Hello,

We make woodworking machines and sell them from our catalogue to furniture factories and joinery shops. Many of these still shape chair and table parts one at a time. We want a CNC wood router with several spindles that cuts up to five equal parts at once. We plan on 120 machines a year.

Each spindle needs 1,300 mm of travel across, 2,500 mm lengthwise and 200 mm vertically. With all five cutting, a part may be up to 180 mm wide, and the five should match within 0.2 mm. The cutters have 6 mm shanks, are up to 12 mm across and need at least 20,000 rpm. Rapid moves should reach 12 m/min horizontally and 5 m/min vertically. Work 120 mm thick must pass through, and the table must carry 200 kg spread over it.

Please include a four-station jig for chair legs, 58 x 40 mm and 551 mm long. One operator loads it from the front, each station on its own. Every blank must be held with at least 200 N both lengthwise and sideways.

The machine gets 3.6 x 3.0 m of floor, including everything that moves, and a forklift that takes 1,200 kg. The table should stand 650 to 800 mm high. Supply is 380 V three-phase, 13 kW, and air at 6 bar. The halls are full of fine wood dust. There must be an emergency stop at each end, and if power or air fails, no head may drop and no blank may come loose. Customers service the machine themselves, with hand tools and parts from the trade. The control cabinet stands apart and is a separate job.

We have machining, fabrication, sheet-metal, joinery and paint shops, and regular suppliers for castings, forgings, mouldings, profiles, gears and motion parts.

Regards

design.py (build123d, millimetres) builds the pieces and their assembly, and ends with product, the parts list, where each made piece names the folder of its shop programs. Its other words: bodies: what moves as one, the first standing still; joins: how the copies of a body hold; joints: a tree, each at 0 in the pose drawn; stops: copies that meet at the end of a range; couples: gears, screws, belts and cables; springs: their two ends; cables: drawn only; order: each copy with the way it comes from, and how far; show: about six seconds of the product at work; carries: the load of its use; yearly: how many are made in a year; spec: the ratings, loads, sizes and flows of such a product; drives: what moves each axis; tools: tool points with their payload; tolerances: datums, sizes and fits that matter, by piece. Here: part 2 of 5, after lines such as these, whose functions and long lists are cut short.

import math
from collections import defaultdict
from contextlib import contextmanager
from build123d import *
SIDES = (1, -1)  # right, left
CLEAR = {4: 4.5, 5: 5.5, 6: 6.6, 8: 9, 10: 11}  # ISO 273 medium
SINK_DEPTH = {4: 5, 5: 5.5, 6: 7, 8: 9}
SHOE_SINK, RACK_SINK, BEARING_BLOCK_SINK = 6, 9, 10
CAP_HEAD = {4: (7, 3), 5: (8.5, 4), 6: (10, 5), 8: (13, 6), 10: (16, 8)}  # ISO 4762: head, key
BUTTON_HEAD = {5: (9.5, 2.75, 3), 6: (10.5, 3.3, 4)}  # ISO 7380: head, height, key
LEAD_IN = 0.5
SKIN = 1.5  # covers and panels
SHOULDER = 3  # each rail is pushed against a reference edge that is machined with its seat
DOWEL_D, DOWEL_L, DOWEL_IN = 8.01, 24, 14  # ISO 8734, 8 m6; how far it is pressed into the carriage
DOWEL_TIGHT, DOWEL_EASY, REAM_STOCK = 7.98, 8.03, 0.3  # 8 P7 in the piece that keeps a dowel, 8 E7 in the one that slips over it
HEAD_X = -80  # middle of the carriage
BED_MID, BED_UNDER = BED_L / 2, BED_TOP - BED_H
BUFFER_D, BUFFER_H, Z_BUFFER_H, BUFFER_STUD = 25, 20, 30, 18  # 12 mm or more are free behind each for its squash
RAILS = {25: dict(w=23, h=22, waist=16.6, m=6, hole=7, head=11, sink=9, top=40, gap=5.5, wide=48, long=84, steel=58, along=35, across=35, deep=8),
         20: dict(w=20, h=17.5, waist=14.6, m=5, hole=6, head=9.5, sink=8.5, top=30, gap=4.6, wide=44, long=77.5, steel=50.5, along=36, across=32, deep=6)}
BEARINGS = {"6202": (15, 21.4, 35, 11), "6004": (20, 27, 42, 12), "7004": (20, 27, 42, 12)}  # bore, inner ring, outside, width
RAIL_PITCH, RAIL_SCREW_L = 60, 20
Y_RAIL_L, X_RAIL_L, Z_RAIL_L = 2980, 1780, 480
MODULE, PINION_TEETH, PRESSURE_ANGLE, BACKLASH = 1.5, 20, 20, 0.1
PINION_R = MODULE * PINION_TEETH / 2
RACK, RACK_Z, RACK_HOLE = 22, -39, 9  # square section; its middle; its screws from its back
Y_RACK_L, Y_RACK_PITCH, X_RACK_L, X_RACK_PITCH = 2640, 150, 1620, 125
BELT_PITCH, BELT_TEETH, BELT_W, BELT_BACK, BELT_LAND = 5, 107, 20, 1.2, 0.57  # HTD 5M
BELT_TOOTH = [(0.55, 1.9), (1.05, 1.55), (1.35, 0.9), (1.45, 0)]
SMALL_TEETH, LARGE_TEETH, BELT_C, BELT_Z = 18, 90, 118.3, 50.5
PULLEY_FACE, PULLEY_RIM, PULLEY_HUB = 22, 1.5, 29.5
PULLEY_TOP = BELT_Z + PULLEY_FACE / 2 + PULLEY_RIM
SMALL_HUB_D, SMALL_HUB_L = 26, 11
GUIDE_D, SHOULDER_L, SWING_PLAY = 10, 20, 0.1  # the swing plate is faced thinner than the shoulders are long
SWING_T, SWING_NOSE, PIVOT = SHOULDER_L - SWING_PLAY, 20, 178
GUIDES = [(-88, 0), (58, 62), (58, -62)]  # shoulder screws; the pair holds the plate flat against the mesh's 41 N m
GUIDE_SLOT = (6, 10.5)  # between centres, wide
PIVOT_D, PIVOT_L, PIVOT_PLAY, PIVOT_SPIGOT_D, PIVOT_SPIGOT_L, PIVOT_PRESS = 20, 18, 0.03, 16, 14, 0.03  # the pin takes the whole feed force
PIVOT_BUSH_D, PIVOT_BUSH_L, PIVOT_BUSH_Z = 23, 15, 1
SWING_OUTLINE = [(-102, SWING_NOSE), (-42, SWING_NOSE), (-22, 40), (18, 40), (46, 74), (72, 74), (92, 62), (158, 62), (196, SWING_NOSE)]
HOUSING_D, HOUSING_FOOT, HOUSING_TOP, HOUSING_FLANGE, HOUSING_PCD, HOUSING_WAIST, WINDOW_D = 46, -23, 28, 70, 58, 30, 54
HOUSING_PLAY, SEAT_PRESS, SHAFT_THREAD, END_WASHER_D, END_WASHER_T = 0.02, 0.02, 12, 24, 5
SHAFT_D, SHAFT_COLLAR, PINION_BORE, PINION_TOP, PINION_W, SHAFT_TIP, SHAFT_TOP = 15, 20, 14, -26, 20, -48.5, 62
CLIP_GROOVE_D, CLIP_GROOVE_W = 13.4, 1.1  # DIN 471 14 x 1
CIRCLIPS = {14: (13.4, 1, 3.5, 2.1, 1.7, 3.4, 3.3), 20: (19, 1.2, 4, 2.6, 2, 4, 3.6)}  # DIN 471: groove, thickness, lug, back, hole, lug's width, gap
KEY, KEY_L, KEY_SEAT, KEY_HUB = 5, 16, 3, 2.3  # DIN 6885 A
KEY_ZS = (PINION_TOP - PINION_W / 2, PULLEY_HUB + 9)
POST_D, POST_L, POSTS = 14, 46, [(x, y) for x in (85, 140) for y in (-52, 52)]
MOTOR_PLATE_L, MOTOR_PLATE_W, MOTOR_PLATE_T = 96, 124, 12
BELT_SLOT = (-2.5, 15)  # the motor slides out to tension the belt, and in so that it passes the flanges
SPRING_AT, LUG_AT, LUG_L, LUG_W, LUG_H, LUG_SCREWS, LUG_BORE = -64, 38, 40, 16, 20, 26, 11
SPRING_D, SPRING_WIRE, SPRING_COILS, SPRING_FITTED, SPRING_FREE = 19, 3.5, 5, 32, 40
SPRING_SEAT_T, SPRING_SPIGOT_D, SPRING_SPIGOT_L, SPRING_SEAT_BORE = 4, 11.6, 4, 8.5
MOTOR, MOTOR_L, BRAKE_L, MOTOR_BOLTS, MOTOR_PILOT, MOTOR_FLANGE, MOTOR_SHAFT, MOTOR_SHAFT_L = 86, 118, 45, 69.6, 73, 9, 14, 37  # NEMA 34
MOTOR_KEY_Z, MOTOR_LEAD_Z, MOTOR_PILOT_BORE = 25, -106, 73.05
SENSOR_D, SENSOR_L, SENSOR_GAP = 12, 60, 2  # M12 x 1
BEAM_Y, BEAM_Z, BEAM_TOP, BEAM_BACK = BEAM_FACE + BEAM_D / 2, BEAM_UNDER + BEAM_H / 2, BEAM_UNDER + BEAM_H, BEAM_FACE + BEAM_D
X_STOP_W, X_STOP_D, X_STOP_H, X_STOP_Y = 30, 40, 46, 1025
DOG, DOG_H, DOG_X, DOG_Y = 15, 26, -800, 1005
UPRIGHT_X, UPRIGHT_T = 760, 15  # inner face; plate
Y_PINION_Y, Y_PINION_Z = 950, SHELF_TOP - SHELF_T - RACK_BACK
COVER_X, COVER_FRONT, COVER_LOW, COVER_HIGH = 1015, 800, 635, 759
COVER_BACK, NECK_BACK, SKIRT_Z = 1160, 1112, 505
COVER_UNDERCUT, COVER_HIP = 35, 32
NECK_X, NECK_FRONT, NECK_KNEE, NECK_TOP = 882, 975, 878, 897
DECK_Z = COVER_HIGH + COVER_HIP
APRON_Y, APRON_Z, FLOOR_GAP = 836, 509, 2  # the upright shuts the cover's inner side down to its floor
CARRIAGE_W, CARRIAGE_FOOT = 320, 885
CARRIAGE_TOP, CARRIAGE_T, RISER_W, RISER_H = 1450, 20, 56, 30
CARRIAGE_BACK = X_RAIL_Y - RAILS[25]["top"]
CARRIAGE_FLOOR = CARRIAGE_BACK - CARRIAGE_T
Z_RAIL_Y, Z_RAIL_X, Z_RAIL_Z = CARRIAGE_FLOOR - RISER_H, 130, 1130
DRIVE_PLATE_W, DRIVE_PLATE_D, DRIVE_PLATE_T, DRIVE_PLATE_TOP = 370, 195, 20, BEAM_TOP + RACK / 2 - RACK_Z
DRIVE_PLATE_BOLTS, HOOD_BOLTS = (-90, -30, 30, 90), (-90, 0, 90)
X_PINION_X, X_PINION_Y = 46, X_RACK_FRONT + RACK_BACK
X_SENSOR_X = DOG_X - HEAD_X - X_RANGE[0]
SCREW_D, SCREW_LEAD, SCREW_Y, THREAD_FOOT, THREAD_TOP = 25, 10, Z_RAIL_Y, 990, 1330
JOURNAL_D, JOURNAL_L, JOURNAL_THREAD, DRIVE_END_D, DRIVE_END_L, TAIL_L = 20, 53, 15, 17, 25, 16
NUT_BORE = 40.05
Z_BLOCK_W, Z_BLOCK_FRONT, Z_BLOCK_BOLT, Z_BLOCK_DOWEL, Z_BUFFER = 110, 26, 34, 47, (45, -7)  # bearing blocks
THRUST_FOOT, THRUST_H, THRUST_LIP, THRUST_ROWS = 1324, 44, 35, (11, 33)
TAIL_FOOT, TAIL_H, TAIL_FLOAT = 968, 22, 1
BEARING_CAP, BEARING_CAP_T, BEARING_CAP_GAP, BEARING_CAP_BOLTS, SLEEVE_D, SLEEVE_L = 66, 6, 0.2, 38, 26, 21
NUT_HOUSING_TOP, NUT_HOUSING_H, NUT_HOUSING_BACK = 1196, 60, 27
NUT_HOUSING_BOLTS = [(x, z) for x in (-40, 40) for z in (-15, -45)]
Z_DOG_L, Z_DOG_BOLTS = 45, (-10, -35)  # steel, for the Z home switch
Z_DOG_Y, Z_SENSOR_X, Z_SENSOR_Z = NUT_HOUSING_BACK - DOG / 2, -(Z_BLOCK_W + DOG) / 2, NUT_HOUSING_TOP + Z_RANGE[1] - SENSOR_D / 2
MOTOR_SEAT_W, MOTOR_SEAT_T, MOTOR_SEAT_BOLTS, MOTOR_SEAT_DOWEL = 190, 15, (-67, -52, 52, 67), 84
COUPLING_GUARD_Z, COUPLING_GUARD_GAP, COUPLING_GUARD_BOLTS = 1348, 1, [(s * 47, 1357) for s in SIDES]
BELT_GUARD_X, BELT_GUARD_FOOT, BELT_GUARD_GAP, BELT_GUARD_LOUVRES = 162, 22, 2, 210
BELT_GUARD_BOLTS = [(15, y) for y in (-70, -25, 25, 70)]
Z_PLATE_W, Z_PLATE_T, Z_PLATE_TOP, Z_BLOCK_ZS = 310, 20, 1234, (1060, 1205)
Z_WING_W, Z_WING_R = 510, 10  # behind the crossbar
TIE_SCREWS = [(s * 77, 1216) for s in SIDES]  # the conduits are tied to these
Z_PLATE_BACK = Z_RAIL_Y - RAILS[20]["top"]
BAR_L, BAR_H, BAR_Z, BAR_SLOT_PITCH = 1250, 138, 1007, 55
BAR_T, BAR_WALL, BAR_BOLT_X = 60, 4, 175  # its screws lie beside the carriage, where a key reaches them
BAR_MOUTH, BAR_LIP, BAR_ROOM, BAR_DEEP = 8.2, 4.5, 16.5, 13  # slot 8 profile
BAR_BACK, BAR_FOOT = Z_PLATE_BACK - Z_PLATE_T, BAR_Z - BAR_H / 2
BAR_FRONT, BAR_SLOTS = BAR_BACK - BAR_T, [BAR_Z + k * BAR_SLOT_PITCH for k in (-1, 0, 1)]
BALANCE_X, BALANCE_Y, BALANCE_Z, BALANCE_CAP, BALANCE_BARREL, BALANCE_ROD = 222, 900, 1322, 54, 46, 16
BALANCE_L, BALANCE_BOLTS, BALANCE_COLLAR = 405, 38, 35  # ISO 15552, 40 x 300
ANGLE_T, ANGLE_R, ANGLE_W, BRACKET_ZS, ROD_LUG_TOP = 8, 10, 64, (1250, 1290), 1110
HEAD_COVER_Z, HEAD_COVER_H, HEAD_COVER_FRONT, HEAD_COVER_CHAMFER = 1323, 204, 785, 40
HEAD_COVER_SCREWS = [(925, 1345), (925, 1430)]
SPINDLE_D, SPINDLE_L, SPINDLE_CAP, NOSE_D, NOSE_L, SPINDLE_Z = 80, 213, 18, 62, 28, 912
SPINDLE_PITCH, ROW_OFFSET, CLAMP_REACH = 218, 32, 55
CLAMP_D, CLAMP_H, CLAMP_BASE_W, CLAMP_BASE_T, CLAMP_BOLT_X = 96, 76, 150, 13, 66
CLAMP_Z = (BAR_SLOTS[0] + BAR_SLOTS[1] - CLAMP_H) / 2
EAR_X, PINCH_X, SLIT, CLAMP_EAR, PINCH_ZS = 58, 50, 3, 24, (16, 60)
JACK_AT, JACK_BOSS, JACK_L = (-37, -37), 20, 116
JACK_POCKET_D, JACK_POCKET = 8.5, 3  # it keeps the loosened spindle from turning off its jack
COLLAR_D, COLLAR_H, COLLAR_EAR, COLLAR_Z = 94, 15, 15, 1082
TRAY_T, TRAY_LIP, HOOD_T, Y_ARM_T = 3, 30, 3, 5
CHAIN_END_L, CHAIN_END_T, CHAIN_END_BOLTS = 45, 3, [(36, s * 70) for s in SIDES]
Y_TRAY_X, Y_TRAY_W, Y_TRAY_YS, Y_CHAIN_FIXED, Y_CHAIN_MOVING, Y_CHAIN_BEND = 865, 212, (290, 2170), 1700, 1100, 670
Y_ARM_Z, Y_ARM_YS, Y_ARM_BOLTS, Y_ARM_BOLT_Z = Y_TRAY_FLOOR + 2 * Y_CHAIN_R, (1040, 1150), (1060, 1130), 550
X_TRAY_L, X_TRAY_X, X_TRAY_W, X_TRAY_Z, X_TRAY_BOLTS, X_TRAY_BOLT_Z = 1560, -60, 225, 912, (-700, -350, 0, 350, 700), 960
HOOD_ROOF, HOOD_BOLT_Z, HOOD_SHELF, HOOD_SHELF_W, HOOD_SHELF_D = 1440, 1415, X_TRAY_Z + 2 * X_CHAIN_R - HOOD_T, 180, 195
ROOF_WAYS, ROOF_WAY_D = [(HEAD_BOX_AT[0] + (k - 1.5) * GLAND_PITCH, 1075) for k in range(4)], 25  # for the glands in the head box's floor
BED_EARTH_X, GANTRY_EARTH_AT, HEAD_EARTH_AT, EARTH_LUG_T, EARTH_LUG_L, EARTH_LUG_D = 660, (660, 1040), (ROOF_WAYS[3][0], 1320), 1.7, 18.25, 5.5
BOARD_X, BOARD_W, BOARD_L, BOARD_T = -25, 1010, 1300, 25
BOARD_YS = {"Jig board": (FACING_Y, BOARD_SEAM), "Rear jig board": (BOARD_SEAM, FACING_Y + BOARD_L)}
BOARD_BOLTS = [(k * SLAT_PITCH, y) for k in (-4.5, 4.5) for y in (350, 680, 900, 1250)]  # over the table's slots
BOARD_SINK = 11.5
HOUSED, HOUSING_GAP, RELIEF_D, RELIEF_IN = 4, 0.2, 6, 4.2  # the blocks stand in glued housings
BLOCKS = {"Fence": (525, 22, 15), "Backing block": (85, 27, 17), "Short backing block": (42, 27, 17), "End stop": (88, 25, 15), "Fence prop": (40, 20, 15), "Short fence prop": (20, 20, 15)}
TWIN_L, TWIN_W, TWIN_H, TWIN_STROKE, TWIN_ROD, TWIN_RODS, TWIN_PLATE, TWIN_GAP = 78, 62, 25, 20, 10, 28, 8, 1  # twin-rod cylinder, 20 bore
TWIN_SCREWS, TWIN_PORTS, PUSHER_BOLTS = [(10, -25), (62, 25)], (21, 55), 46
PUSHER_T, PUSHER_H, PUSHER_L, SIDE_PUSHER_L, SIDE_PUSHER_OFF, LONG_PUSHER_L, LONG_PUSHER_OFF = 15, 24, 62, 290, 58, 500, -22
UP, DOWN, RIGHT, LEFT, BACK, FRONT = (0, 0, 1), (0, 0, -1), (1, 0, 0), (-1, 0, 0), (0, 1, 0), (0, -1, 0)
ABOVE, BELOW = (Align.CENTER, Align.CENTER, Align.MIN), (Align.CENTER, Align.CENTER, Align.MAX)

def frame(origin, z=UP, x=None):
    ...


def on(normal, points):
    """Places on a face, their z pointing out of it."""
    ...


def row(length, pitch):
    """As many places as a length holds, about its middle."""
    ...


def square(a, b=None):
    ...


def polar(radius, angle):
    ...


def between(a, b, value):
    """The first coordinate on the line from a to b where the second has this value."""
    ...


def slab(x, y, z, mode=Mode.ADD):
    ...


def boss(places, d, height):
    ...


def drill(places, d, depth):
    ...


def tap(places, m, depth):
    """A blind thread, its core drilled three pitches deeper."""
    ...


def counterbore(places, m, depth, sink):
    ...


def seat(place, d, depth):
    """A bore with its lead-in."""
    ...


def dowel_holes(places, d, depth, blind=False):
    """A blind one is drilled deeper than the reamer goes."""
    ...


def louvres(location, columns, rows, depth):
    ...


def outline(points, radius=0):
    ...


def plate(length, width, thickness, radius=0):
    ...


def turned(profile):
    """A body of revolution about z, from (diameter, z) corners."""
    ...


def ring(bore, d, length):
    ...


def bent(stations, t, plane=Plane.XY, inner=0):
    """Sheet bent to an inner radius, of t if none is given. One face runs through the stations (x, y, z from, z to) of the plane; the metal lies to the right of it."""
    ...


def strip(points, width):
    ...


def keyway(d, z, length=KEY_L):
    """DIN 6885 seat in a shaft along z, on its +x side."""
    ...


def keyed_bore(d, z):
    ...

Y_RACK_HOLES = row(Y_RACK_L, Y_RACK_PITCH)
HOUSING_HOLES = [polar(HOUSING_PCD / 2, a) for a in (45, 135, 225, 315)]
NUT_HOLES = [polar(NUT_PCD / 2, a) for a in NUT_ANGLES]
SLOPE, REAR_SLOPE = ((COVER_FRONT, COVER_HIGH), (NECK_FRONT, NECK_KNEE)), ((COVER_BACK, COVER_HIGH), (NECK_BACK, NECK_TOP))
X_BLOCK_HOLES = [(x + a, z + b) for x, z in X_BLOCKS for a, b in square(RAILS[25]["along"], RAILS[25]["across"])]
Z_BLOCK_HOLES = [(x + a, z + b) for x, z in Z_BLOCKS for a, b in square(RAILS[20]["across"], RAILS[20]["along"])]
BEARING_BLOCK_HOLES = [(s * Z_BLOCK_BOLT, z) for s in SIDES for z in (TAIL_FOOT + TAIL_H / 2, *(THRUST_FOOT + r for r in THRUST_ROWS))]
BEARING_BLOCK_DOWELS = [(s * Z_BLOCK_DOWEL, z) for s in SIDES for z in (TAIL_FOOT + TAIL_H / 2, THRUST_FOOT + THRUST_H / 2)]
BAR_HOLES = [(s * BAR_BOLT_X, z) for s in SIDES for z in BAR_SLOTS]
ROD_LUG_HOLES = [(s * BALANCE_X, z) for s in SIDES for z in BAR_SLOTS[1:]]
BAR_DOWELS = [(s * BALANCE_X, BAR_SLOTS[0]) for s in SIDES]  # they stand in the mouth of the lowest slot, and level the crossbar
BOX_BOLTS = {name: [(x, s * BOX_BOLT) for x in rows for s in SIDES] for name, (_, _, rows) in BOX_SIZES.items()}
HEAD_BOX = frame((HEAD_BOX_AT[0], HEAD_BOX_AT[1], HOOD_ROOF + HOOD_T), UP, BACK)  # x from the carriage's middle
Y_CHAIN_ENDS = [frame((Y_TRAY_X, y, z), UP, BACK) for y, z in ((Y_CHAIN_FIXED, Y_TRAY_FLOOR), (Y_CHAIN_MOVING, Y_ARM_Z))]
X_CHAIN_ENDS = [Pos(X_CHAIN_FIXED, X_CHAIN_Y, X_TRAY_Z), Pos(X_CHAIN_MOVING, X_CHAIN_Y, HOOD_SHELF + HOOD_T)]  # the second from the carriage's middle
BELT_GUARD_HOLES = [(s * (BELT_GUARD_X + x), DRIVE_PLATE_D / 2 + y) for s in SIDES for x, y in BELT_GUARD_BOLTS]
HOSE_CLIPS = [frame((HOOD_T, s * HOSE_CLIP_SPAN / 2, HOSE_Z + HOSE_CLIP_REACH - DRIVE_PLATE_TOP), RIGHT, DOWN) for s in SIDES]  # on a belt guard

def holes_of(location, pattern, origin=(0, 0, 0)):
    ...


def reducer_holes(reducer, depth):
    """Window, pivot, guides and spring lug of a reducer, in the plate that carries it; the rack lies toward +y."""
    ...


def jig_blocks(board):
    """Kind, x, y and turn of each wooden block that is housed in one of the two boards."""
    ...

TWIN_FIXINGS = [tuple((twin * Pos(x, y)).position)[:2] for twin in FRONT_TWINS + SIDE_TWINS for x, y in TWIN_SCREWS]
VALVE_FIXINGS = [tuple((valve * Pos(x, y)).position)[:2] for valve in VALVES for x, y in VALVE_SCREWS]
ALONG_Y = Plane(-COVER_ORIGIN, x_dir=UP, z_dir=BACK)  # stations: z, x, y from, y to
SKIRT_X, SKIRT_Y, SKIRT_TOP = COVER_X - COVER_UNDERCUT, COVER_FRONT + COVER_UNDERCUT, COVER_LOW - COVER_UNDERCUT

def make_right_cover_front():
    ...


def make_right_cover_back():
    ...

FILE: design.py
def make_right_cover_side():
    deck = between(*SLOPE, DECK_Z), between(*REAR_SLOPE, DECK_Z)
    return bent([(NECK_TOP, NECK_X, NECK_FRONT, NECK_BACK), (NECK_KNEE, NECK_X, NECK_FRONT, between(*REAR_SLOPE, NECK_KNEE)), (DECK_Z, NECK_X, *deck),
                 (DECK_Z, COVER_X - COVER_HIP, *deck), (COVER_HIGH, COVER_X, COVER_FRONT, COVER_BACK), (COVER_LOW, COVER_X, COVER_FRONT, COVER_BACK),
                 (SKIRT_TOP, SKIRT_X, SKIRT_Y, COVER_BACK), (SKIRT_Z, SKIRT_X, SKIRT_Y, COVER_BACK)], SKIN, ALONG_Y)


def make_left_cover_front():
    return mirror(make_right_cover_front(), Plane.YZ)


def make_left_cover_back():
    return mirror(make_right_cover_back(), Plane.YZ)


def make_left_cover_side():
    return mirror(make_right_cover_side(), Plane.YZ)


FLOOR_W = SKIRT_X - UPRIGHT_X - FLOOR_GAP


def make_cover_floor():  # shuts the belt in from below
    with BuildPart() as floor:
        add(plate(FLOOR_W, COVER_BACK - SKIRT_Y, SKIN))
        louvres(Pos(0, 0, SKIN), 5, 8, SKIN)
    return floor.part


def make_y_chain_arm():  # hangs on the upright's inner face, x = 0, and reaches under the cover
    reach = Y_TRAY_X + Y_TRAY_W / 2 - UPRIGHT_X
    with BuildPart() as arm:
        add(bent(strip([(0, Y_ARM_BOLT_Z + 15 - Y_ARM_Z), (0, 0), (reach, 0)], Y_ARM_YS[1] - Y_ARM_YS[0]), Y_ARM_T, Plane.XZ))
        drill(on(LEFT, [(-Y_ARM_T, y - sum(Y_ARM_YS) / 2, Y_ARM_BOLT_Z - Y_ARM_Z) for y in Y_ARM_BOLTS]), CLEAR[6], Y_ARM_T)
        drill(holes_of(Y_CHAIN_ENDS[1], CHAIN_END_BOLTS, (UPRIGHT_X, sum(Y_ARM_YS) / 2, Y_ARM_Z)), CLEAR[5], Y_ARM_T)
    return arm.part


def make_x_chain_tray():  # y = 0 is the beam's back
    with BuildPart() as tray:
        add(bent(strip([(TRAY_T, X_TRAY_BOLT_Z + 12 - X_TRAY_Z), (TRAY_T, 0), (X_TRAY_W, 0), (X_TRAY_W, TRAY_LIP)], X_TRAY_L), TRAY_T, Plane.YZ))
        drill(on(BACK, [(x, TRAY_T, X_TRAY_BOLT_Z - X_TRAY_Z) for x in X_TRAY_BOLTS]), CLEAR[5], TRAY_T)
        drill(holes_of(X_CHAIN_ENDS[0], CHAIN_END_BOLTS, (X_TRAY_X, BEAM_BACK, X_TRAY_Z)), CLEAR[5], TRAY_T)
    return tray.part


# ======== Rack reducer, three alike
def guide_slot(x, y):
    """The two centres of a slot that lies square to the pivot's radius."""
    along = Vector(y, PIVOT - x).normalized() * GUIDE_SLOT[0] / 2
    return [Vector(x, y) + along * s for s in SIDES]


def make_swing_plate():
    with BuildPart() as swing:
        extrude(outline(SWING_OUTLINE + [(x, -y) for x, y in SWING_OUTLINE[::-1]], 10), SWING_T)
        seat(Pos(0, 0, SWING_T), HOUSING_D, SWING_T)
        seat(Pos(PIVOT, 0, SWING_T), PIVOT_BUSH_D, SWING_T)  # 23 H7
        drill([Pos(x, y, SWING_T) for x, y in HOUSING_HOLES], 5, SWING_T)
        drill([Pos(x, y, SWING_T) for x, y in POSTS], 6, SWING_T)
        with BuildSketch():
            for x, y in GUIDES:
                SlotCenterPoint((x, y), guide_slot(x, y)[0], GUIDE_SLOT[1])  # the pinion can give way by 2 mm, too little to jump a tooth
        extrude(amount=SWING_T, mode=Mode.SUBTRACT)
        drill(on(BACK, [(SPRING_AT, SWING_NOSE, LUG_H / 2)]), 8, 2 * SWING_NOSE)  # tapped through, for either hand
    return swing.part


def make_pivot_pin():  # its shoulder is z = 0
    spigot, shank, c = PIVOT_SPIGOT_D + PIVOT_PRESS, PIVOT_D - PIVOT_PLAY, LEAD_IN
    return turned([(0, -PIVOT_SPIGOT_L), (spigot - 2 * c, -PIVOT_SPIGOT_L), (spigot, c - PIVOT_SPIGOT_L), (spigot, 0), (shank, 0), (shank, PIVOT_L - c), (shank - 2 * c, PIVOT_L), (0, PIVOT_L)])


def make_pinion_housing():
    d, width = BEARINGS["6202"][2] - SEAT_PRESS, BEARINGS["6202"][3]  # 35 N7
    foot, top, c, outer = HOUSING_FOOT, HOUSING_TOP, LEAD_IN, HOUSING_D - HOUSING_PLAY
    with BuildPart() as housing:
        add(turned([(d + 2 * c, foot), (outer - 2 * c, foot), (outer, foot + c), (outer, SWING_T), (HOUSING_FLANGE, SWING_T), (HOUSING_FLANGE, top - c), (HOUSING_FLANGE - 2 * c, top),
                    (d + 2 * c, top), (d, top - c), (d, top - width), (HOUSING_WAIST, top - width), (HOUSING_WAIST, foot + width), (d, foot + width), (d, foot + c)]))
        drill([Pos(x, y, top) for x, y in HOUSING_HOLES], CLEAR[5], top - SWING_T)
    return housing.part


def make_pinion_shaft():
    clip, c = PINION_TOP - PINION_W, LEAD_IN
    with BuildPart() as shaft:
        add(turned([(0, SHAFT_TIP), (PINION_BORE - 2 * c, SHAFT_TIP), (PINION_BORE, SHAFT_TIP + c), (PINION_BORE, clip - CLIP_GROOVE_W), (CLIP_GROOVE_D, clip - CLIP_GROOVE_W),
                    (CLIP_GROOVE_D, clip), (PINION_BORE, clip), (PINION_BORE, PINION_TOP), (SHAFT_COLLAR, PINION_TOP), (SHAFT_COLLAR, HOUSING_FOOT), (SHAFT_D, HOUSING_FOOT),
                    (SHAFT_D, SHAFT_TOP - c), (SHAFT_D - 2 * c, SHAFT_TOP), (0, SHAFT_TOP)]))
        keyway(PINION_BORE, KEY_ZS[0])
        keyway(SHAFT_D, KEY_ZS[1])
        tap([Pos(0, 0, SHAFT_TOP)], 6, SHAFT_THREAD)
    return shaft.part


def make_bearing_spacer():
    return ring(SHAFT_D + 0.2, SHAFT_COLLAR, HOUSING_TOP - HOUSING_FOOT - 2 * BEARINGS["6202"][3])


def make_shaft_end_washer():
    return ring(CLEAR[6], END_WASHER_D, END_WASHER_T)


def make_motor_post():
    return ring(CLEAR[6], POST_D, POST_L)


def make_motor_plate():  # about the motor's axis
    with BuildPart() as mount:
        add(plate(MOTOR_PLATE_L, MOTOR_PLATE_W, MOTOR_PLATE_T, 6))
        seat(Pos(0, 0, MOTOR_PLATE_T), MOTOR_PILOT_BORE, MOTOR_PLATE_T)
        drill([Pos(x, y, MOTOR_PLATE_T) for x, y in square(MOTOR_BOLTS)], 6, MOTOR_PLATE_T)
        with BuildSketch():
            with Locations(*[(x - BELT_C + sum(BELT_SLOT) / 2, y) for x, y in POSTS]):
                SlotCenterToCenter(BELT_SLOT[1] - BELT_SLOT[0], CLEAR[6])
        extrude(amount=MOTOR_PLATE_T, mode=Mode.SUBTRACT)
    return mount.part


def make_spring_lug():
    with BuildPart() as lug:
        add(plate(LUG_L, LUG_W, LUG_H))
        drill([Pos(s * LUG_SCREWS / 2, 0, LUG_H) for s in SIDES], CLEAR[6], LUG_H)
        drill(on(BACK, [(0, LUG_W / 2, LUG_H / 2)]), LUG_BORE, LUG_W)
    return lug.part


def make_mesh_spring():
    return ring(SPRING_D - 2 * SPRING_WIRE, SPRING_D, SPRING_FITTED)


def make_spring_seat():  # the spring bears on z = 0
    tip, c = -SPRING_SPIGOT_L, LEAD_IN
    return turned([(SPRING_SEAT_BORE, tip), (SPRING_SPIGOT_D - 2 * c, tip), (SPRING_SPIGOT_D, tip + c), (SPRING_SPIGOT_D, 0), (SPRING_D, 0), (SPRING_D, SPRING_SEAT_T), (SPRING_SEAT_BORE, SPRING_SEAT_T)])


# ======== Carriage
Z_SHOULDER = Z_RAIL_X - RAILS[20]["w"] / 2


def make_carriage():  # about the middle of the lower rear edge
    def at(normal, y, points):
        return on(normal, [(x, y - CARRIAGE_BACK, z - CARRIAGE_FOOT) for x, z in points])

    half, height, deep = CARRIAGE_W / 2, CARRIAGE_TOP - CARRIAGE_FOOT, CARRIAGE_T + RISER_H + SHOULDER
    with BuildPart() as carriage:
        slab((-half, half), (SHOULDER - deep, 0), (0, height))
        slab((-Z_SHOULDER, Z_SHOULDER), (-deep, 0), (0, height))
        slab((RISER_W - half, half - RISER_W), (-deep, -CARRIAGE_T), (0, height), Mode.SUBTRACT)
        counterbore(at(FRONT, Z_RAIL_Y - SHOULDER, X_BLOCK_HOLES), 6, deep, deep - CARRIAGE_T + SINK_DEPTH[6])
        tap(at(FRONT, Z_RAIL_Y, [(s * Z_RAIL_X, Z_RAIL_Z + z) for s in SIDES for z in row(Z_RAIL_L, RAIL_PITCH)]), 5, 13)
        counterbore(at(FRONT, CARRIAGE_FLOOR, [(x, DRIVE_PLATE_TOP - DRIVE_PLATE_T / 2) for x in DRIVE_PLATE_BOLTS]), 8, CARRIAGE_T, SINK_DEPTH[8])
        drill(at(FRONT, CARRIAGE_FLOOR, BEARING_BLOCK_HOLES), 8, CARRIAGE_T)
        dowel_holes(at(FRONT, CARRIAGE_FLOOR, BEARING_BLOCK_DOWELS), DOWEL_TIGHT, CARRIAGE_T)
        drill(at(FRONT, CARRIAGE_FLOOR, [(Z_SENSOR_X, Z_SENSOR_Z)]), SENSOR_D, CARRIAGE_T)
        drill(at(FRONT, CARRIAGE_FLOOR, [(x, HOOD_BOLT_Z) for x in HOOD_BOLTS]), 6, CARRIAGE_T)
        tap(on(UP, [(x, -CARRIAGE_T / 2, height) for x in MOTOR_SEAT_BOLTS]), 6, 17)
        dowel_holes(on(UP, [(s * MOTOR_SEAT_DOWEL, -CARRIAGE_T / 2, height) for s in SIDES]), DOWEL_TIGHT, DOWEL_IN + 1)
        tap(at(BACK, CARRIAGE_BACK, [HEAD_EARTH_AT]), 5, 12)  # earth screw, on bare metal
        for s in SIDES:
            tap(on((s, 0, 0), [(s * half, BALANCE_Y - CARRIAGE_BACK, z - CARRIAGE_FOOT) for z in BRACKET_ZS]), 8, 19)
            tap(on((s, 0, 0), [(s * half, y - CARRIAGE_BACK, z - CARRIAGE_FOOT) for y, z in HEAD_COVER_SCREWS]), 5, 10)
    return carriage.part


def make_x_drive_plate():  # about the middle of the upper front edge
    with BuildPart() as deck:
        slab((-DRIVE_PLATE_W / 2, DRIVE_PLATE_W / 2), (0, DRIVE_PLATE_D), (-DRIVE_PLATE_T, 0))
        fillet(deck.edges().filter_by(Axis.Z), 6)
        reducer_holes(frame((X_PINION_X, X_PINION_Y - CARRIAGE_BACK, 0), UP, LEFT), DRIVE_PLATE_T)
        drill([Pos(X_SENSOR_X, DOG_Y - CARRIAGE_BACK, 0)], SENSOR_D, DRIVE_PLATE_T)
        tap(on(FRONT, [(x, 0, -DRIVE_PLATE_T / 2) for x in DRIVE_PLATE_BOLTS]), 8, 21)
        tap(on(BACK, [(x, DRIVE_PLATE_D, -DRIVE_PLATE_T / 2) for x in HOOD_BOLTS]), 6, 15)
        tap([frame((s * DRIVE_PLATE_W / 2, X_STOP_Y - CARRIAGE_BACK, -DRIVE_PLATE_T / 2), (s, 0, 0)) for s in SIDES], 6, BUFFER_STUD + 1)
        tap([Pos(x, y, 0) for x, y in BELT_GUARD_HOLES], 5, 10)
    return deck.part


def make_x_drive_hood():  # roofs the X motor, and carries the head's terminal box and the end of the X chain
    roof, shelf = HOOD_ROOF - DRIVE_PLATE_TOP, HOOD_SHELF - DRIVE_PLATE_TOP
    with BuildPart() as hood:
        foot = (DRIVE_PLATE_D, -DRIVE_PLATE_T)  # below it the hood is narrow, and clears the gantry's box
        add(bent(strip([(DRIVE_PLATE_D + HOOD_SHELF_D, shelf), (DRIVE_PLATE_D, shelf), foot], HOOD_SHELF_W)
                 + strip([foot, (DRIVE_PLATE_D, roof), (HOOD_T, roof), (HOOD_T, roof - 40)], CARRIAGE_W), HOOD_T, Plane.YZ))
        drill([Pos(x, y - CARRIAGE_BACK, roof + HOOD_T) for x, y in ROOF_WAYS], ROOF_WAY_D, HOOD_T)
        drill(on(BACK, [(x, DRIVE_PLATE_D + HOOD_T, -DRIVE_PLATE_T / 2) for x in HOOD_BOLTS]), CLEAR[6], HOOD_T)
        drill(on(BACK, [(x, HOOD_T, HOOD_BOLT_Z - DRIVE_PLATE_TOP) for x in HOOD_BOLTS]), CLEAR[6], HOOD_T)
        drill(on(BACK, [(x, DRIVE_PLATE_D + HOOD_T, HOOD_BOLT_Z - DRIVE_PLATE_TOP) for x in HOOD_BOLTS]), 14, HOOD_T)  # for the driver
        origin = (0, CARRIAGE_BACK, DRIVE_PLATE_TOP)
        drill(holes_of(HEAD_BOX, BOX_BOLTS["Head"], origin) + holes_of(X_CHAIN_ENDS[1], CHAIN_END_BOLTS, origin), CLEAR[5], HOOD_T)
    return hood.part


def make_belt_guard():  # shuts one side of the X reducer, up to the roof; x = 0 is its inner face, z = 0 the drive plate
    with BuildPart() as guard:
        add(bent(strip([(HOOD_T, HOOD_ROOF + HOOD_T - DRIVE_PLATE_TOP), (HOOD_T, HOOD_T), (BELT_GUARD_FOOT, HOOD_T)], DRIVE_PLATE_D - 2 * BELT_GUARD_GAP), HOOD_T, Plane.XZ))
        drill([Pos(x, y, HOOD_T) for x, y in BELT_GUARD_BOLTS], CLEAR[5], HOOD_T)
        louvres(frame((HOOD_T, 0, BELT_GUARD_LOUVRES), RIGHT), 5, 5, HOOD_T)
        drill(HOSE_CLIPS, 5, HOOD_T)
    return guard.part


def bearing_block(height, rows):  # about the screw's axis
    with BuildPart() as block:
        slab((-Z_BLOCK_W / 2, Z_BLOCK_W / 2), (-Z_BLOCK_FRONT, RISER_H), (0, height))
        counterbore(on(FRONT, [(s * Z_BLOCK_BOLT, -Z_BLOCK_FRONT, z) for s in SIDES for z in rows]), 8, Z_BLOCK_FRONT + RISER_H, BEARING_BLOCK_SINK)
        dowel_holes(on(BACK, [(s * Z_BLOCK_DOWEL, RISER_H, height / 2) for s in SIDES]), DOWEL_EASY, DOWEL_L - DOWEL_IN + 1, blind=True)
    return block.part


def make_thrust_block():
    with BuildPart() as block:
        add(bearing_block(THRUST_H, THRUST_ROWS))
        seat(Pos(0, 0, THRUST_H), BEARINGS["7004"][2], THRUST_FOOT + THRUST_H - THREAD_TOP)
        drill([Pos(0, 0, THRUST_H)], THRUST_LIP, THRUST_H)
        tap([Pos(x, y, THRUST_H) for x, y in square(BEARING_CAP_BOLTS)], 5, 12)
        tap(on(DOWN, [(*Z_BUFFER, 0)]), 6, BUFFER_STUD + 1)
        tap(on(FRONT, [(x, -Z_BLOCK_FRONT, z - THRUST_FOOT) for x, z in COUPLING_GUARD_BOLTS]), 5, 10)
    return block.part


def make_coupling_guard():  # about the screw's axis; it closes the room between the thrust block and the motor seat
    half, back = Z_BLOCK_W / 2 + SKIN + COUPLING_GUARD_GAP, RISER_H - COUPLING_GUARD_GAP
    plan = [(half, back), (half, -Z_BLOCK_FRONT), (-half, -Z_BLOCK_FRONT), (-half, back)]
    with BuildPart() as guard:
        add(bent([(x, y, 0, CARRIAGE_TOP - COUPLING_GUARD_GAP - COUPLING_GUARD_Z) for x, y in plan[::-1]], SKIN))
        drill(on(FRONT, [(x, -Z_BLOCK_FRONT - SKIN, z - COUPLING_GUARD_Z) for x, z in COUPLING_GUARD_BOLTS]), CLEAR[5], SKIN)
    return guard.part


def make_tail_block():  # the bearing's outer ring floats in it
    with BuildPart() as block:
        add(bearing_block(TAIL_H, [TAIL_H / 2]))
        seat(Pos(0, 0, TAIL_H), BEARINGS["6004"][2], BEARINGS["6004"][3] + TAIL_FLOAT)
        drill([Pos(0, 0, TAIL_H)], THRUST_LIP, TAIL_H)
        drill([Pos(*Z_BUFFER, TAIL_H)], 6, TAIL_H)
    return block.part


CAP_SPIGOT, CAP_SPIGOT_D = THRUST_FOOT + THRUST_H + BEARING_CAP_GAP - THREAD_TOP - 2 * BEARINGS["7004"][3], BEARINGS["7004"][2] - 0.1


def make_bearing_cap():  # its spigot clamps the outer rings before its flange seats
    d, c = CAP_SPIGOT_D, LEAD_IN
    with BuildPart() as cap:
        add(turned([(THRUST_LIP, -CAP_SPIGOT), (d - 2 * c, -CAP_SPIGOT), (d, c - CAP_SPIGOT), (d, 0), (BEARING_CAP, 0), (BEARING_CAP, BEARING_CAP_T), (THRUST_LIP, BEARING_CAP_T)]))
        slab((-BEARING_CAP, BEARING_CAP), (-Z_BLOCK_FRONT, Z_BLOCK_FRONT), (-CAP_SPIGOT, BEARING_CAP_T), Mode.INTERSECT)
        drill([Pos(x, y, BEARING_CAP_T) for x, y in square(BEARING_CAP_BOLTS)], CLEAR[5], BEARING_CAP_T)
    return cap.part


def make_bearing_sleeve():
    return ring(JOURNAL_D + 0.2, SLEEVE_D, SLEEVE_L)


MOTOR_SEAT_ROW = CARRIAGE_BACK - CARRIAGE_T / 2 - SCREW_Y


def make_z_motor_seat():  # about the screw's axis
    with BuildPart() as mount:
        add(plate(MOTOR_SEAT_W, 2 * (CARRIAGE_BACK - SCREW_Y), MOTOR_SEAT_T, 6))
        seat(Pos(0, 0, MOTOR_SEAT_T), MOTOR_PILOT_BORE, MOTOR_SEAT_T)
        drill([Pos(x, y, MOTOR_SEAT_T) for x, y in square(MOTOR_BOLTS)], 6, MOTOR_SEAT_T)
        drill([Pos(x, MOTOR_SEAT_ROW, MOTOR_SEAT_T) for x in MOTOR_SEAT_BOLTS], CLEAR[6], MOTOR_SEAT_T)
        dowel_holes([Pos(s * MOTOR_SEAT_DOWEL, MOTOR_SEAT_ROW, MOTOR_SEAT_T) for s in SIDES], DOWEL_EASY, MOTOR_SEAT_T)
    return mount.part


def make_cylinder_bracket():  # x = 0 is the carriage's side, z = 0 the cylinder's seat
    reach = BALANCE_X - CARRIAGE_W / 2
    with BuildPart() as bracket:
        add(bent(strip([(0, BRACKET_ZS[0] - 15 - BALANCE_Z), (0, 0), (reach + 33, 0)], ANGLE_W), ANGLE_T, Plane.XZ, ANGLE_R))
        drill([Pos(reach, 0)], BALANCE_COLLAR + 1, ANGLE_T)
        drill([Pos(reach + x, y) for x, y in square(BALANCE_BOLTS)], CLEAR[6], ANGLE_T)
        drill(on(RIGHT, [(ANGLE_T, 0, z - BALANCE_Z) for z in BRACKET_ZS]), CLEAR[8], ANGLE_T)
    return bracket.part


def head_cover_plan(grow=0):
    """Inside of the head cover about its front face, or so much further out."""
    half, deep, cut, mitre = CARRIAGE_W / 2, CARRIAGE_BACK - HEAD_COVER_FRONT, HEAD_COVER_CHAMFER, grow * math.tan(math.radians(22.5))
    right = [(half - cut + mitre, -grow), (half + grow, cut - mitre), (half + grow, deep)]
    return [(-x, y) for x, y in right[::-1]] + right


def make_head_cover():
    with BuildPart() as cover:
        add(bent([(x, y, 0, HEAD_COVER_H) for x, y in head_cover_plan()], SKIN))
        for s in SIDES:
            drill(on((s, 0, 0), [(s * (CARRIAGE_W / 2 + SKIN), y - HEAD_COVER_FRONT, z - HEAD_COVER_Z) for y, z in HEAD_COVER_SCREWS]), CLEAR[5], SKIN)
    return cover.part


def make_head_cover_lid():
    deep, notch, half = CARRIAGE_BACK - HEAD_COVER_FRONT, SCREW_Y - HEAD_COVER_FRONT - MOTOR / 2 - 5, MOTOR / 2 + 5  # round the Z motor
    with BuildPart() as lid:
        extrude(outline(head_cover_plan(SKIN) + [(half, deep), (half, notch), (-half, notch), (-half, deep)], 2 * SKIN), SKIN)
    return lid.part


# ======== Z slide
def make_z_plate():  # about the middle of the lower rear edge
    def at(normal, points):
        return on(normal, [(x, -Z_PLATE_T * (normal == FRONT), z - BAR_FOOT) for x, z in points])

    with BuildPart() as slide:
        with BuildSketch(Plane.XZ) as shape:
            Rectangle(Z_PLATE_W, Z_PLATE_TOP - BAR_FOOT, align=(Align.CENTER, Align.MIN))
            Rectangle(Z_WING_W, BAR_H, align=(Align.CENTER, Align.MIN))
            corners = shape.vertices()
            inner = [v for v in corners if (round(abs(v.X)), round(v.Y)) == (Z_PLATE_W / 2, BAR_H)]
            fillet([v for v in corners if v not in inner], 4)
            fillet([v for v in shape.vertices() if (round(abs(v.X)), round(v.Y)) == (Z_PLATE_W / 2, BAR_H)], Z_WING_R)
        extrude(amount=Z_PLATE_T)
        counterbore(at(FRONT, Z_BLOCK_HOLES), 5, Z_PLATE_T, SINK_DEPTH[5])
        counterbore(at(FRONT, [(x, NUT_HOUSING_TOP + z) for x, z in NUT_HOUSING_BOLTS]), 8, Z_PLATE_T, SINK_DEPTH[8])
        counterbore(at(BACK, BAR_HOLES), 8, Z_PLATE_T, Z_PLATE_T - ANGLE_T)
        drill(at(FRONT, ROD_LUG_HOLES), CLEAR[8], Z_PLATE_T)
        drill(at(FRONT, TIE_SCREWS), 6, Z_PLATE_T)
        dowel_holes(at(FRONT, BAR_DOWELS), DOWEL_TIGHT, Z_PLATE_T)
    return slide.part


def make_nut_housing():  # about the screw's axis, z = 0 under the nut's flange
    with BuildPart() as housing:
        slab((-Z_BLOCK_W / 2, Z_BLOCK_W / 2), (Z_PLATE_BACK - SCREW_Y, NUT_HOUSING_BACK), (-NUT_HOUSING_H, 0))
        seat(Pos(), NUT_BORE, NUT_HOUSING_H)
        tap([Pos(x, y) for x, y in NUT_HOLES], 6, 15)
        tap(on(FRONT, [(x, Z_PLATE_BACK - SCREW_Y, z) for x, z in NUT_HOUSING_BOLTS]), 8, 21)
        tap(on(LEFT, [(-Z_BLOCK_W / 2, Z_DOG_Y, z) for z in Z_DOG_BOLTS]), 5, 12)
    return housing.part

def make_z_home_dog():  # hangs from z = 0
    with BuildPart() as dog:
        slab((-DOG / 2, DOG / 2), (-DOG / 2, DOG / 2), (-Z_DOG_L, 0))
        drill(on(LEFT, [(-DOG / 2, 0, z) for z in Z_DOG_BOLTS]), CLEAR[5], DOG)
    return dog.part


def crossbar_section():
    """Three T-slots in each face, and five closed cells."""
    half, levels = BAR_T / 2, [z - BAR_Z for z in BAR_SLOTS]
    slot = [(half, -BAR_MOUTH / 2), (half - BAR_LIP, -BAR_MOUTH / 2), (half - BAR_LIP, -BAR_ROOM / 2), (half - BAR_DEEP + 4, -BAR_ROOM / 2), (half - BAR_DEEP, 4 - BAR_ROOM / 2)]
    face = [(half, -BAR_H / 2), *((y, level + z) for level in levels for y, z in slot + [(y, -z) for y, z in slot[::-1]]), (half, BAR_H / 2)]
    with BuildSketch() as section:
        add(outline(face + [(-y, z) for y, z in face[::-1]], 1))
        with Locations(*[(0, s * BAR_SLOT_PITCH / 2) for s in SIDES]):
            RectangleRounded(BAR_T - 2 * BAR_WALL, BAR_SLOT_PITCH - BAR_ROOM - 2 * BAR_WALL, 3, mode=Mode.SUBTRACT)
        with Locations(*[(0, level) for level in levels]):
            RectangleRounded(BAR_T - 2 * (BAR_DEEP + BAR_WALL), BAR_ROOM, 3, mode=Mode.SUBTRACT)
    return section.sketch


def make_crossbar():
    with BuildPart() as bar:
        extrude(Plane.YZ * crossbar_section(), BAR_L / 2, both=True)
    return bar.part


def make_rod_lug():  # y = 0 is the Z plate's back, z = 0 the rod's shoulder
    reach = BALANCE_Y - Z_PLATE_BACK
    with BuildPart() as lug:
        add(bent(strip([(0, BAR_Z - 15 - ROD_LUG_TOP), (0, 0), (reach + 22, 0)], ANGLE_W), ANGLE_T, Plane.YZ, ANGLE_R))
        drill([Pos(0, reach)], 13, ANGLE_T)
        drill(on(BACK, [(0, ANGLE_T, z - ROD_LUG_TOP) for z in BAR_SLOTS[1:]]), CLEAR[8], ANGLE_T)
    return lug.part


def ring_outline(d, ear, base):
    """A ring round the spindle with the jack screw's boss and the ears, and the base that holds it to the crossbar."""
    with BuildSketch() as section:
        Circle(d / 2)
        with Locations((JACK_AT[0] / 2, JACK_AT[1] / 2)):
            SlotCenterToCenter(math.hypot(*JACK_AT), JACK_BOSS, rotation=45)
        with Locations((EAR_X / 2, 0)):
            Rectangle(EAR_X, 2 * ear)
        if base:
            with Locations((0, CLAMP_REACH - CLAMP_BASE_T / 2)):
                Rectangle(CLAMP_BASE_W, CLAMP_BASE_T)
            with Locations((0, CLAMP_REACH / 2)):
                Rectangle(SPINDLE_D - 10, CLAMP_REACH)
        fillet([v for v in section.vertices() if abs(math.dist((v.X, v.Y), JACK_AT) - JACK_BOSS / 2) > 0.01 and abs(v.Y) > 0.01], 2)
    return section.sketch


def bore_and_pinch(height, m, ear, levels):
    seat(Pos(0, 0, height), SPINDLE_D, height)  # 80 H7
    slab((0, EAR_X), (-SLIT / 2, SLIT / 2), (0, height), Mode.SUBTRACT)
    drill(on(FRONT, [(PINCH_X, -ear, z) for z in levels]), CLEAR[m], ear)
    drill(on(FRONT, [(PINCH_X, 0, z) for z in levels]), m, ear)


def make_spindle_clamp():
    with BuildPart() as clamp:
        extrude(ring_outline(CLAMP_D, CLAMP_EAR, True), CLAMP_H)
        bore_and_pinch(CLAMP_H, 8, CLAMP_EAR, PINCH_ZS)
        drill(on(BACK, [(s * CLAMP_BOLT_X, CLAMP_REACH, z - CLAMP_Z) for s in SIDES for z in BAR_SLOTS[:2]]), CLEAR[8], CLAMP_BASE_T)
        drill([Pos(*JACK_AT, CLAMP_H)], JACK_POCKET_D, JACK_POCKET)
    return clamp.part


def make_height_collar():
    with BuildPart() as collar:
        extrude(ring_outline(COLLAR_D, COLLAR_EAR, False), COLLAR_H)
        bore_and_pinch(COLLAR_H, 6, COLLAR_EAR, [COLLAR_H / 2])
        drill([Pos(*JACK_AT, COLLAR_H)], 8, COLLAR_H)
    return collar.part


# ======== Jig
def housing_outline(kind):
    """The housing for a block, with a relief in each corner."""
    length, width = (v + HOUSING_GAP for v in BLOCKS[kind][:2])
    with BuildSketch() as pocket:
        Rectangle(length, width)
        with Locations(*square(length - RELIEF_IN, width - RELIEF_IN)):
            Circle(RELIEF_D / 2)
    return pocket.sketch


def jig_board(name):
    front, back = BOARD_YS[name]
    origin = Pos(-BOARD_X, -(front + back) / 2, BOARD_T)

    def at(points):
        return [origin * Pos(x, y) for x, y in points if front < y < back]

    pockets = {kind: housing_outline(kind) for kind in BLOCKS}
    with BuildPart() as board:
        add(plate(BOARD_W, back - front, BOARD_T))
        for kind, x, y, turn in jig_blocks(name):
            extrude(origin * Pos(x, y) * Rot(0, 0, turn) * pockets[kind], -HOUSED, mode=Mode.SUBTRACT)
        drill(at(BOARD_BOLTS), CLEAR[8], BOARD_T)
        drill(at(BOARD_BOLTS), 18, BOARD_SINK)
        if at(TWIN_FIXINGS):
            drill(at(TWIN_FIXINGS + VALVE_FIXINGS), 2.5, 20)
    return board.part


def make_jig_board():
    return jig_board("Jig board")


def make_rear_jig_board():
    return jig_board("Rear jig board")


def jig_block(kind):
    length, width, height = BLOCKS[kind]
    return plate(length, width, height + HOUSED)


def make_fence():
    return jig_block("Fence")


def make_backing_block():
    return jig_block("Backing block")


def make_short_backing_block():
    return jig_block("Short backing block")


def make_end_stop():
    return jig_block("End stop")


def make_fence_prop():
    return jig_block("Fence prop")


def make_short_fence_prop():
    return jig_block("Short fence prop")


def pusher(length, offset):  # x = 0 is the cylinder's plate, z = 0 its axis
    with BuildPart() as part:
        slab((0, PUSHER_T), (offset - length / 2, offset + length / 2), (1 - TWIN_H / 2, 1 - TWIN_H / 2 + PUSHER_H))
        counterbore(on(RIGHT, [(PUSHER_T, s * PUSHER_BOLTS / 2, 0) for s in SIDES]), 4, PUSHER_T, SINK_DEPTH[4])
    return part.part


def make_front_pusher():
    return pusher(PUSHER_L, 0)


def make_side_pusher():
    return pusher(SIDE_PUSHER_L, SIDE_PUSHER_OFF)


def make_long_side_pusher():
    return pusher(LONG_PUSHER_L, LONG_PUSHER_OFF)


# ======== Bought parts
def hexagon(across, z):
    with BuildSketch(Plane.XY.offset(z[0])) as sketch:
        RegularPolygon(across / 2, 6, major_radius=False)
    return extrude(sketch.sketch, z[1] - z[0], mode=Mode.PRIVATE)


def make_cap_screw(m, length):
    head, key = CAP_HEAD[m]
    with BuildPart() as screw:
        add(turned([(0, -length), (m - 1.2, -length), (m, 0.6 - length), (m, 0), (head, 0), (head, 0.9 * m), (head - 0.2 * m, m), (0, m)]))
        add(hexagon(key, (0.45 * m, m)), mode=Mode.SUBTRACT)
    return screw.part


def make_button_screw(m, length):
    head, height, key = BUTTON_HEAD[m]
    with BuildPart() as screw:
        add(turned([(0, -length), (m - 1.2, -length), (m, 0.6 - length), (m, 0), (head, 0), (head, 0.4), (head - 0.9, 1.1), (key + 0.8, height), (0, height)]))
        add(hexagon(key, (1, height)), mode=Mode.SUBTRACT)
    return screw.part


def make_set_screw(m, length):
    with BuildPart() as screw:
        add(turned([(0, -length), (m - 1, -length), (m, 0.5 - length), (m, 0), (0, 0)]))
        add(hexagon(m / 2, (-2, 0)), mode=Mode.SUBTRACT)
    return screw.part


def make_jig_screw():  # 3.5 x 38
    return turned([(0, -38), (0.7, -38), (3.5, -35.2), (3.5, 0), (6.6, 0), (6.6, 1.7), (4.5, 2.9), (0, 2.9)])


def make_shoulder_screw():  # 10 x 20, M8
    with BuildPart() as screw:
        add(turned([(0, -SHOULDER_L - 13), (8, -SHOULDER_L - 13), (8, -SHOULDER_L), (GUIDE_D - 0.04, -SHOULDER_L), (GUIDE_D - 0.04, 0), (16, 0), (16, 7), (0, 7)]))
        add(hexagon(5, (3, 7)), mode=Mode.SUBTRACT)
    return screw.part


def make_dowel():  # its lead is z = 0
    return turned([(0, 0), (DOWEL_D - 0.9, 0), (DOWEL_D, 1.6), (DOWEL_D, DOWEL_L - 0.6), (DOWEL_D - 1.2, DOWEL_L), (0, DOWEL_L)])


def make_pivot_bush():
    d, length = PIVOT_BUSH_D, PIVOT_BUSH_L
    return turned([(PIVOT_D + 0.6, 0), (d - 0.7, 0), (d, 1), (d, length - 1), (d - 0.7, length), (PIVOT_D + 0.6, length), (PIVOT_D, length - 0.3), (PIVOT_D, 0.3)])


def make_nut(m, across, height):
    with BuildPart() as nut:
        add(hexagon(across, (0, height)))
        add(turned([(m, 0), (across, 0), (1.16 * across, height / 10), (1.16 * across, 0.9 * height), (across, height), (m, height)]), mode=Mode.INTERSECT)
    return nut.part


def make_slot_nut():  # slot 8, M8; its shoulders are z = 0
    with BuildPart() as nut:
        extrude(Plane.YZ.offset(-8) * outline([(s * y, z) for s in SIDES for y, z in [(3.9, 1.2), (3.9, 0), (6.75, 0), (6.75, -4), (4.35, -6.4)][::s]]), 22)
        drill([Pos(0, 0, 1.2)], 8, 7.6)
    return nut.part


def make_table_nut():
    with BuildPart() as nut:
        slab((-9, 9), (-10, 10), (-7, 0))
        slab((-4.8, 4.8), (-10, 10), (0, 2))
        drill([Pos(0, 0, 2)], 8, 9)
    return nut.part


def make_key():  # lies along z on the +x side
    with BuildPart() as key:
        with BuildSketch(Plane((0, 0, 0), x_dir=UP, z_dir=RIGHT)):
            SlotOverall(KEY_L, KEY)
        extrude(amount=KEY)
    return key.part


def make_circlip(shaft):
    groove, thickness, lug, back, hole, wide, gap = CIRCLIPS[shaft]
    inner, across = groove / 2, (gap + wide) / 2
    with BuildPart() as clip:
        with BuildSketch() as flat:
            with Locations((0, 0.2 * back)):
                Circle(inner + 0.8 * back)
            with Locations(*[(s * across, -0.6 * inner) for s in SIDES]):
                Rectangle(wide, inner + lug, align=(Align.CENTER, Align.MAX))
            Circle(inner + lug, mode=Mode.INTERSECT)
            Circle(inner, mode=Mode.SUBTRACT)
            Rectangle(gap, inner + 2 * lug, align=(Align.CENTER, Align.MAX), mode=Mode.SUBTRACT)
            fillet(flat.vertices(), 0.15 * back)
            with Locations(*[(s * across, -math.sqrt((inner + lug - hole) ** 2 - across ** 2)) for s in SIDES]):
                Circle(hole / 2, mode=Mode.SUBTRACT)  # for the pliers
        extrude(amount=thickness)
    return clip.part


def make_inner_ring(kind):
    bore, inner, _, width = BEARINGS[kind]
    return ring(bore, inner, width)


def make_outer_ring(kind):
    _, inner, outside, width = BEARINGS[kind]
    return turned([(inner + 0.4, 0), (outside - 0.6, 0), (outside, 0.3), (outside, width - 0.3), (outside - 0.6, width), (inner + 0.4, width)])


def make_foot_stud():
    with BuildPart() as stud:
        add(turned([(0, 7), (12, 7), (21, 17), (12, 27), (12, 39), (16, 39), (16, 139), (0, 139)]))
        add(hexagon(24, (30, 39)))
    return stud.part


def make_foot_base():
    return turned([(0, 0), (78, 0), (80, 4), (80, 9), (36, 18), (30, 22), (16.5, 22), (21, 17), (12, 7), (0, 7)])


def make_buffer(height):
    return turned([(0, -BUFFER_STUD), (6, -BUFFER_STUD), (6, 0), (BUFFER_D, 0), (BUFFER_D, height - 2), (BUFFER_D - 4, height), (0, height)])


def make_home_switch():  # its sensing face is z = 0
    return turned([(0, 0), (10.5, 0), (10.5, 1), (SENSOR_D, 1), (SENSOR_D, SENSOR_L - 6), (7, SENSOR_L - 6), (7, SENSOR_L), (0, SENSOR_L)])


def rail_section(r, play=0):
    w, n, h = r["w"] / 2 + play, r["waist"] / 2 + play, r["h"]
    half = [(w, -play), (w, 0.45 * h), (n, 0.58 * h), (n, 0.68 * h), (w, 0.8 * h), (w, 0.95 * h + play), (w - 0.05 * h, h + play)]
    return Plane.YZ * outline(half + [(-y, z) for y, z in half[::-1]])


def make_rail(size, length):
    r = RAILS[size]
    with BuildPart() as rail:
        extrude(rail_section(r), length / 2, both=True)
        holes = [Pos(x, 0, r["h"]) for x in row(length, RAIL_PITCH)]
        drill(holes, r["hole"], r["h"])
        drill(holes, r["head"], r["sink"])
    return rail.part


def make_guide_block(size):
    r = RAILS[size]
    with BuildPart() as block:
        slab((-r["steel"] / 2, r["steel"] / 2), (-r["wide"] / 2, r["wide"] / 2), (r["gap"], r["top"]))
        slab((-r["long"] / 2, r["long"] / 2), (1 - r["wide"] / 2, r["wide"] / 2 - 1), (r["gap"], r["top"] - 1.5))  # end caps with their wipers
        boss(on(RIGHT, [(r["long"] / 2, 0, r["top"] - 6)]), 6, 7)  # grease nipple
        extrude(rail_section(r, 0.15), r["long"] / 2, both=True, mode=Mode.SUBTRACT)
        drill([Pos(x, y, r["top"]) for x, y in square(r["along"], r["across"])], r["m"], r["deep"])
    return block.part


def rack(length, gap):
    """Along x, its back on y = 0 and its teeth toward -y, with a tooth gap at x = gap."""
    pitch, slope, line = math.pi * MODULE, math.tan(math.radians(PRESSURE_ANGLE)), MODULE - RACK
    mouth, root = pitch / 4 + BACKLASH / 2 + MODULE * slope, pitch / 4 + BACKLASH / 2 - 1.25 * MODULE * slope
    gaps = [gap + k * pitch for k in range(-int((length / 2 + gap - 3) / pitch), int((length / 2 - gap - 3) / pitch) + 1)]
    teeth = [p for x in gaps for p in ((x - mouth, -RACK), (x - root, line + 1.25 * MODULE), (x + root, line + 1.25 * MODULE), (x + mouth, -RACK))]
    corners = [(-length / 2, -RACK), *teeth, (length / 2, -RACK), (length / 2, 0), (-length / 2, 0)]
    return Solid.extrude(Face(Wire.make_polygon([(x, y, -RACK / 2) for x, y in corners])), (0, 0, RACK))


def make_y_rack():
    with BuildPart() as part:
        add(rack(Y_RACK_L, Y_PINION_Y - BED_MID))
        drill(on(BACK, [(x, 0, 0) for x in Y_RACK_HOLES]), 6, 14)
    return part.part


def make_x_rack():
    with BuildPart() as part:
        add(rack(X_RACK_L, -HEAD_X - X_PINION_X))
        holes = [Pos(x, -RACK_HOLE, RACK / 2) for x in row(X_RACK_L, X_RACK_PITCH)]
        counterbore(holes, 6, RACK, RACK_SINK)
    return part.part


def make_pinion():  # a tooth points along y
    base, half = PINION_R * math.cos(math.radians(PRESSURE_ANGLE)), 90 / PINION_TEETH

    def flank(r):
        def involute(angle):
            return math.degrees(math.tan(angle) - angle)
        return half + involute(math.radians(PRESSURE_ANGLE)) - involute(math.acos(min(base / r, 1)))

    radii, root = [base + (PINION_R + MODULE - base) * k / 4 for k in range(5)], PINION_R - 1.25 * MODULE
    with BuildPart() as pinion:
        with BuildSketch(Plane.XY.offset(PINION_TOP)):
            with BuildLine():
                for k in range(PINION_TEETH):
                    a = 90 + k * 4 * half
                    up, down = ([polar(r, a + s * flank(r)) for r in radii[::-s]] for s in (-1, 1))
                    Line(polar(root, a - flank(base)), up[0])
                    Spline(*up)
                    Line(up[-1], down[0])
                    Spline(*down)
                    Polyline(down[-1], polar(root, a + flank(base)), polar(root, a + 4 * half - flank(base)))
            make_face()
        extrude(amount=-PINION_W)
        keyed_bore(PINION_BORE, (PINION_TOP - PINION_W, PINION_TOP))
    return pinion.part


def pitch_radius(teeth):
    return teeth * BELT_PITCH / (2 * math.pi)


def pulley(teeth, first):
    """Flanged HTD 5M pulley; first: the angle of a groove."""
    tip, foot = pitch_radius(teeth) - BELT_LAND, BELT_Z - PULLEY_FACE / 2
    with BuildPart() as part:
        with BuildSketch(Plane.XY.offset(foot)):
            Circle(tip)
            with PolarLocations(tip + 0.4, teeth, first):
                SlotOverall(5.2, 3.2, mode=Mode.SUBTRACT)
        extrude(amount=PULLEY_FACE)
        boss([Pos(0, 0, foot - PULLEY_RIM), Pos(0, 0, foot + PULLEY_FACE)], 2 * tip + 5, PULLEY_RIM)
    return part.part


def make_large_pulley():
    with BuildPart() as part:
        add(pulley(LARGE_TEETH, 0))
        drill([Pos(0, 0, PULLEY_TOP)], 125, 9)
        boss([Pos(0, 0, PULLEY_HUB)], 40, PULLEY_TOP - PULLEY_HUB)
        keyed_bore(SHAFT_D, (PULLEY_HUB, PULLEY_TOP))
    return part.part


def make_small_pulley():
    with BuildPart() as part:
        add(pulley(SMALL_TEETH, 180 / SMALL_TEETH))
        boss([Pos(0, 0, PULLEY_TOP)], SMALL_HUB_D, SMALL_HUB_L)
        keyed_bore(MOTOR_SHAFT, (PULLEY_HUB, PULLEY_TOP + SMALL_HUB_L))
        drill(on(BACK, [(0, SMALL_HUB_D / 2, PULLEY_TOP + SMALL_HUB_L / 2)]), 4, SMALL_HUB_D / 2)
    return part.part


def make_belt():
    large, small = pitch_radius(LARGE_TEETH), pitch_radius(SMALL_TEETH)
    lean = math.asin((large - small) / BELT_C)
    wrap, run = large * (math.pi / 2 + lean), BELT_C * math.cos(lean)
    half = wrap + run + small * (math.pi / 2 - lean)

    def along(s, out):
        """The point s along the loop from the far side of the large pulley, so far outside the pitch line."""
        if s < 0 or s > half:
            x, y = along(-s if s < 0 else 2 * half - s, out)
            return x, -y
        if s < wrap:
            return polar(large + out, 180 - math.degrees(s / large))
        if s < wrap + run:
            return (large + out) * math.sin(lean) + (s - wrap) * math.cos(lean), (large + out) * math.cos(lean) - (s - wrap) * math.sin(lean)
        x, y = polar(small + out, math.degrees((half - s) / small))
        return BELT_C + x, y

    tooth = [(-u, d) for u, d in BELT_TOOTH[::-1]] + BELT_TOOTH
    inside = [(*along(k * 2 * half / BELT_TEETH + u, 0.03 - BELT_LAND - d), BELT_Z - BELT_W / 2) for k in range(BELT_TEETH) for u, d in tooth]
    with BuildPart() as belt:
        with BuildLine(Plane.XY.offset(BELT_Z - BELT_W / 2)) as back:
            a, b, c, d, e, f = (along(s, BELT_BACK) for s in (0, wrap, wrap + run, half, -wrap - run, -wrap))
            ThreePointArc(f, a, b)
            Line(b, c)
            ThreePointArc(c, d, e)
            Line(e, f)
        extrude(Face(back.wire(), [Wire.make_polygon(inside)]), BELT_W, dir=UP)
    return belt.part


def make_stepper(length=MOTOR_L):  # the shaft points to +z, the leads leave at -y
    with BuildPart() as motor:
        slab((-MOTOR / 2, MOTOR / 2), (-MOTOR / 2, MOTOR / 2), (-length, 0))
        chamfer(motor.edges().filter_by(Axis.Z), 4)
        with Locations(*[(x, y, -MOTOR_FLANGE) for x, y in square(MOTOR_BOLTS + 10)]):
            Box(23, 23, length, align=BELOW, mode=Mode.SUBTRACT)  # room for the screws' heads
        boss([Pos()], MOTOR_PILOT, 2)
        boss(on(FRONT, [(0, -MOTOR / 2, MOTOR_LEAD_Z)]), 14, 8)  # gland
        drill([Pos(0, 0, 2)], MOTOR_SHAFT + 0.2, 42)
        drill([Pos(x, y) for x, y in square(MOTOR_BOLTS)], 6.5, MOTOR_FLANGE)
    return motor.part
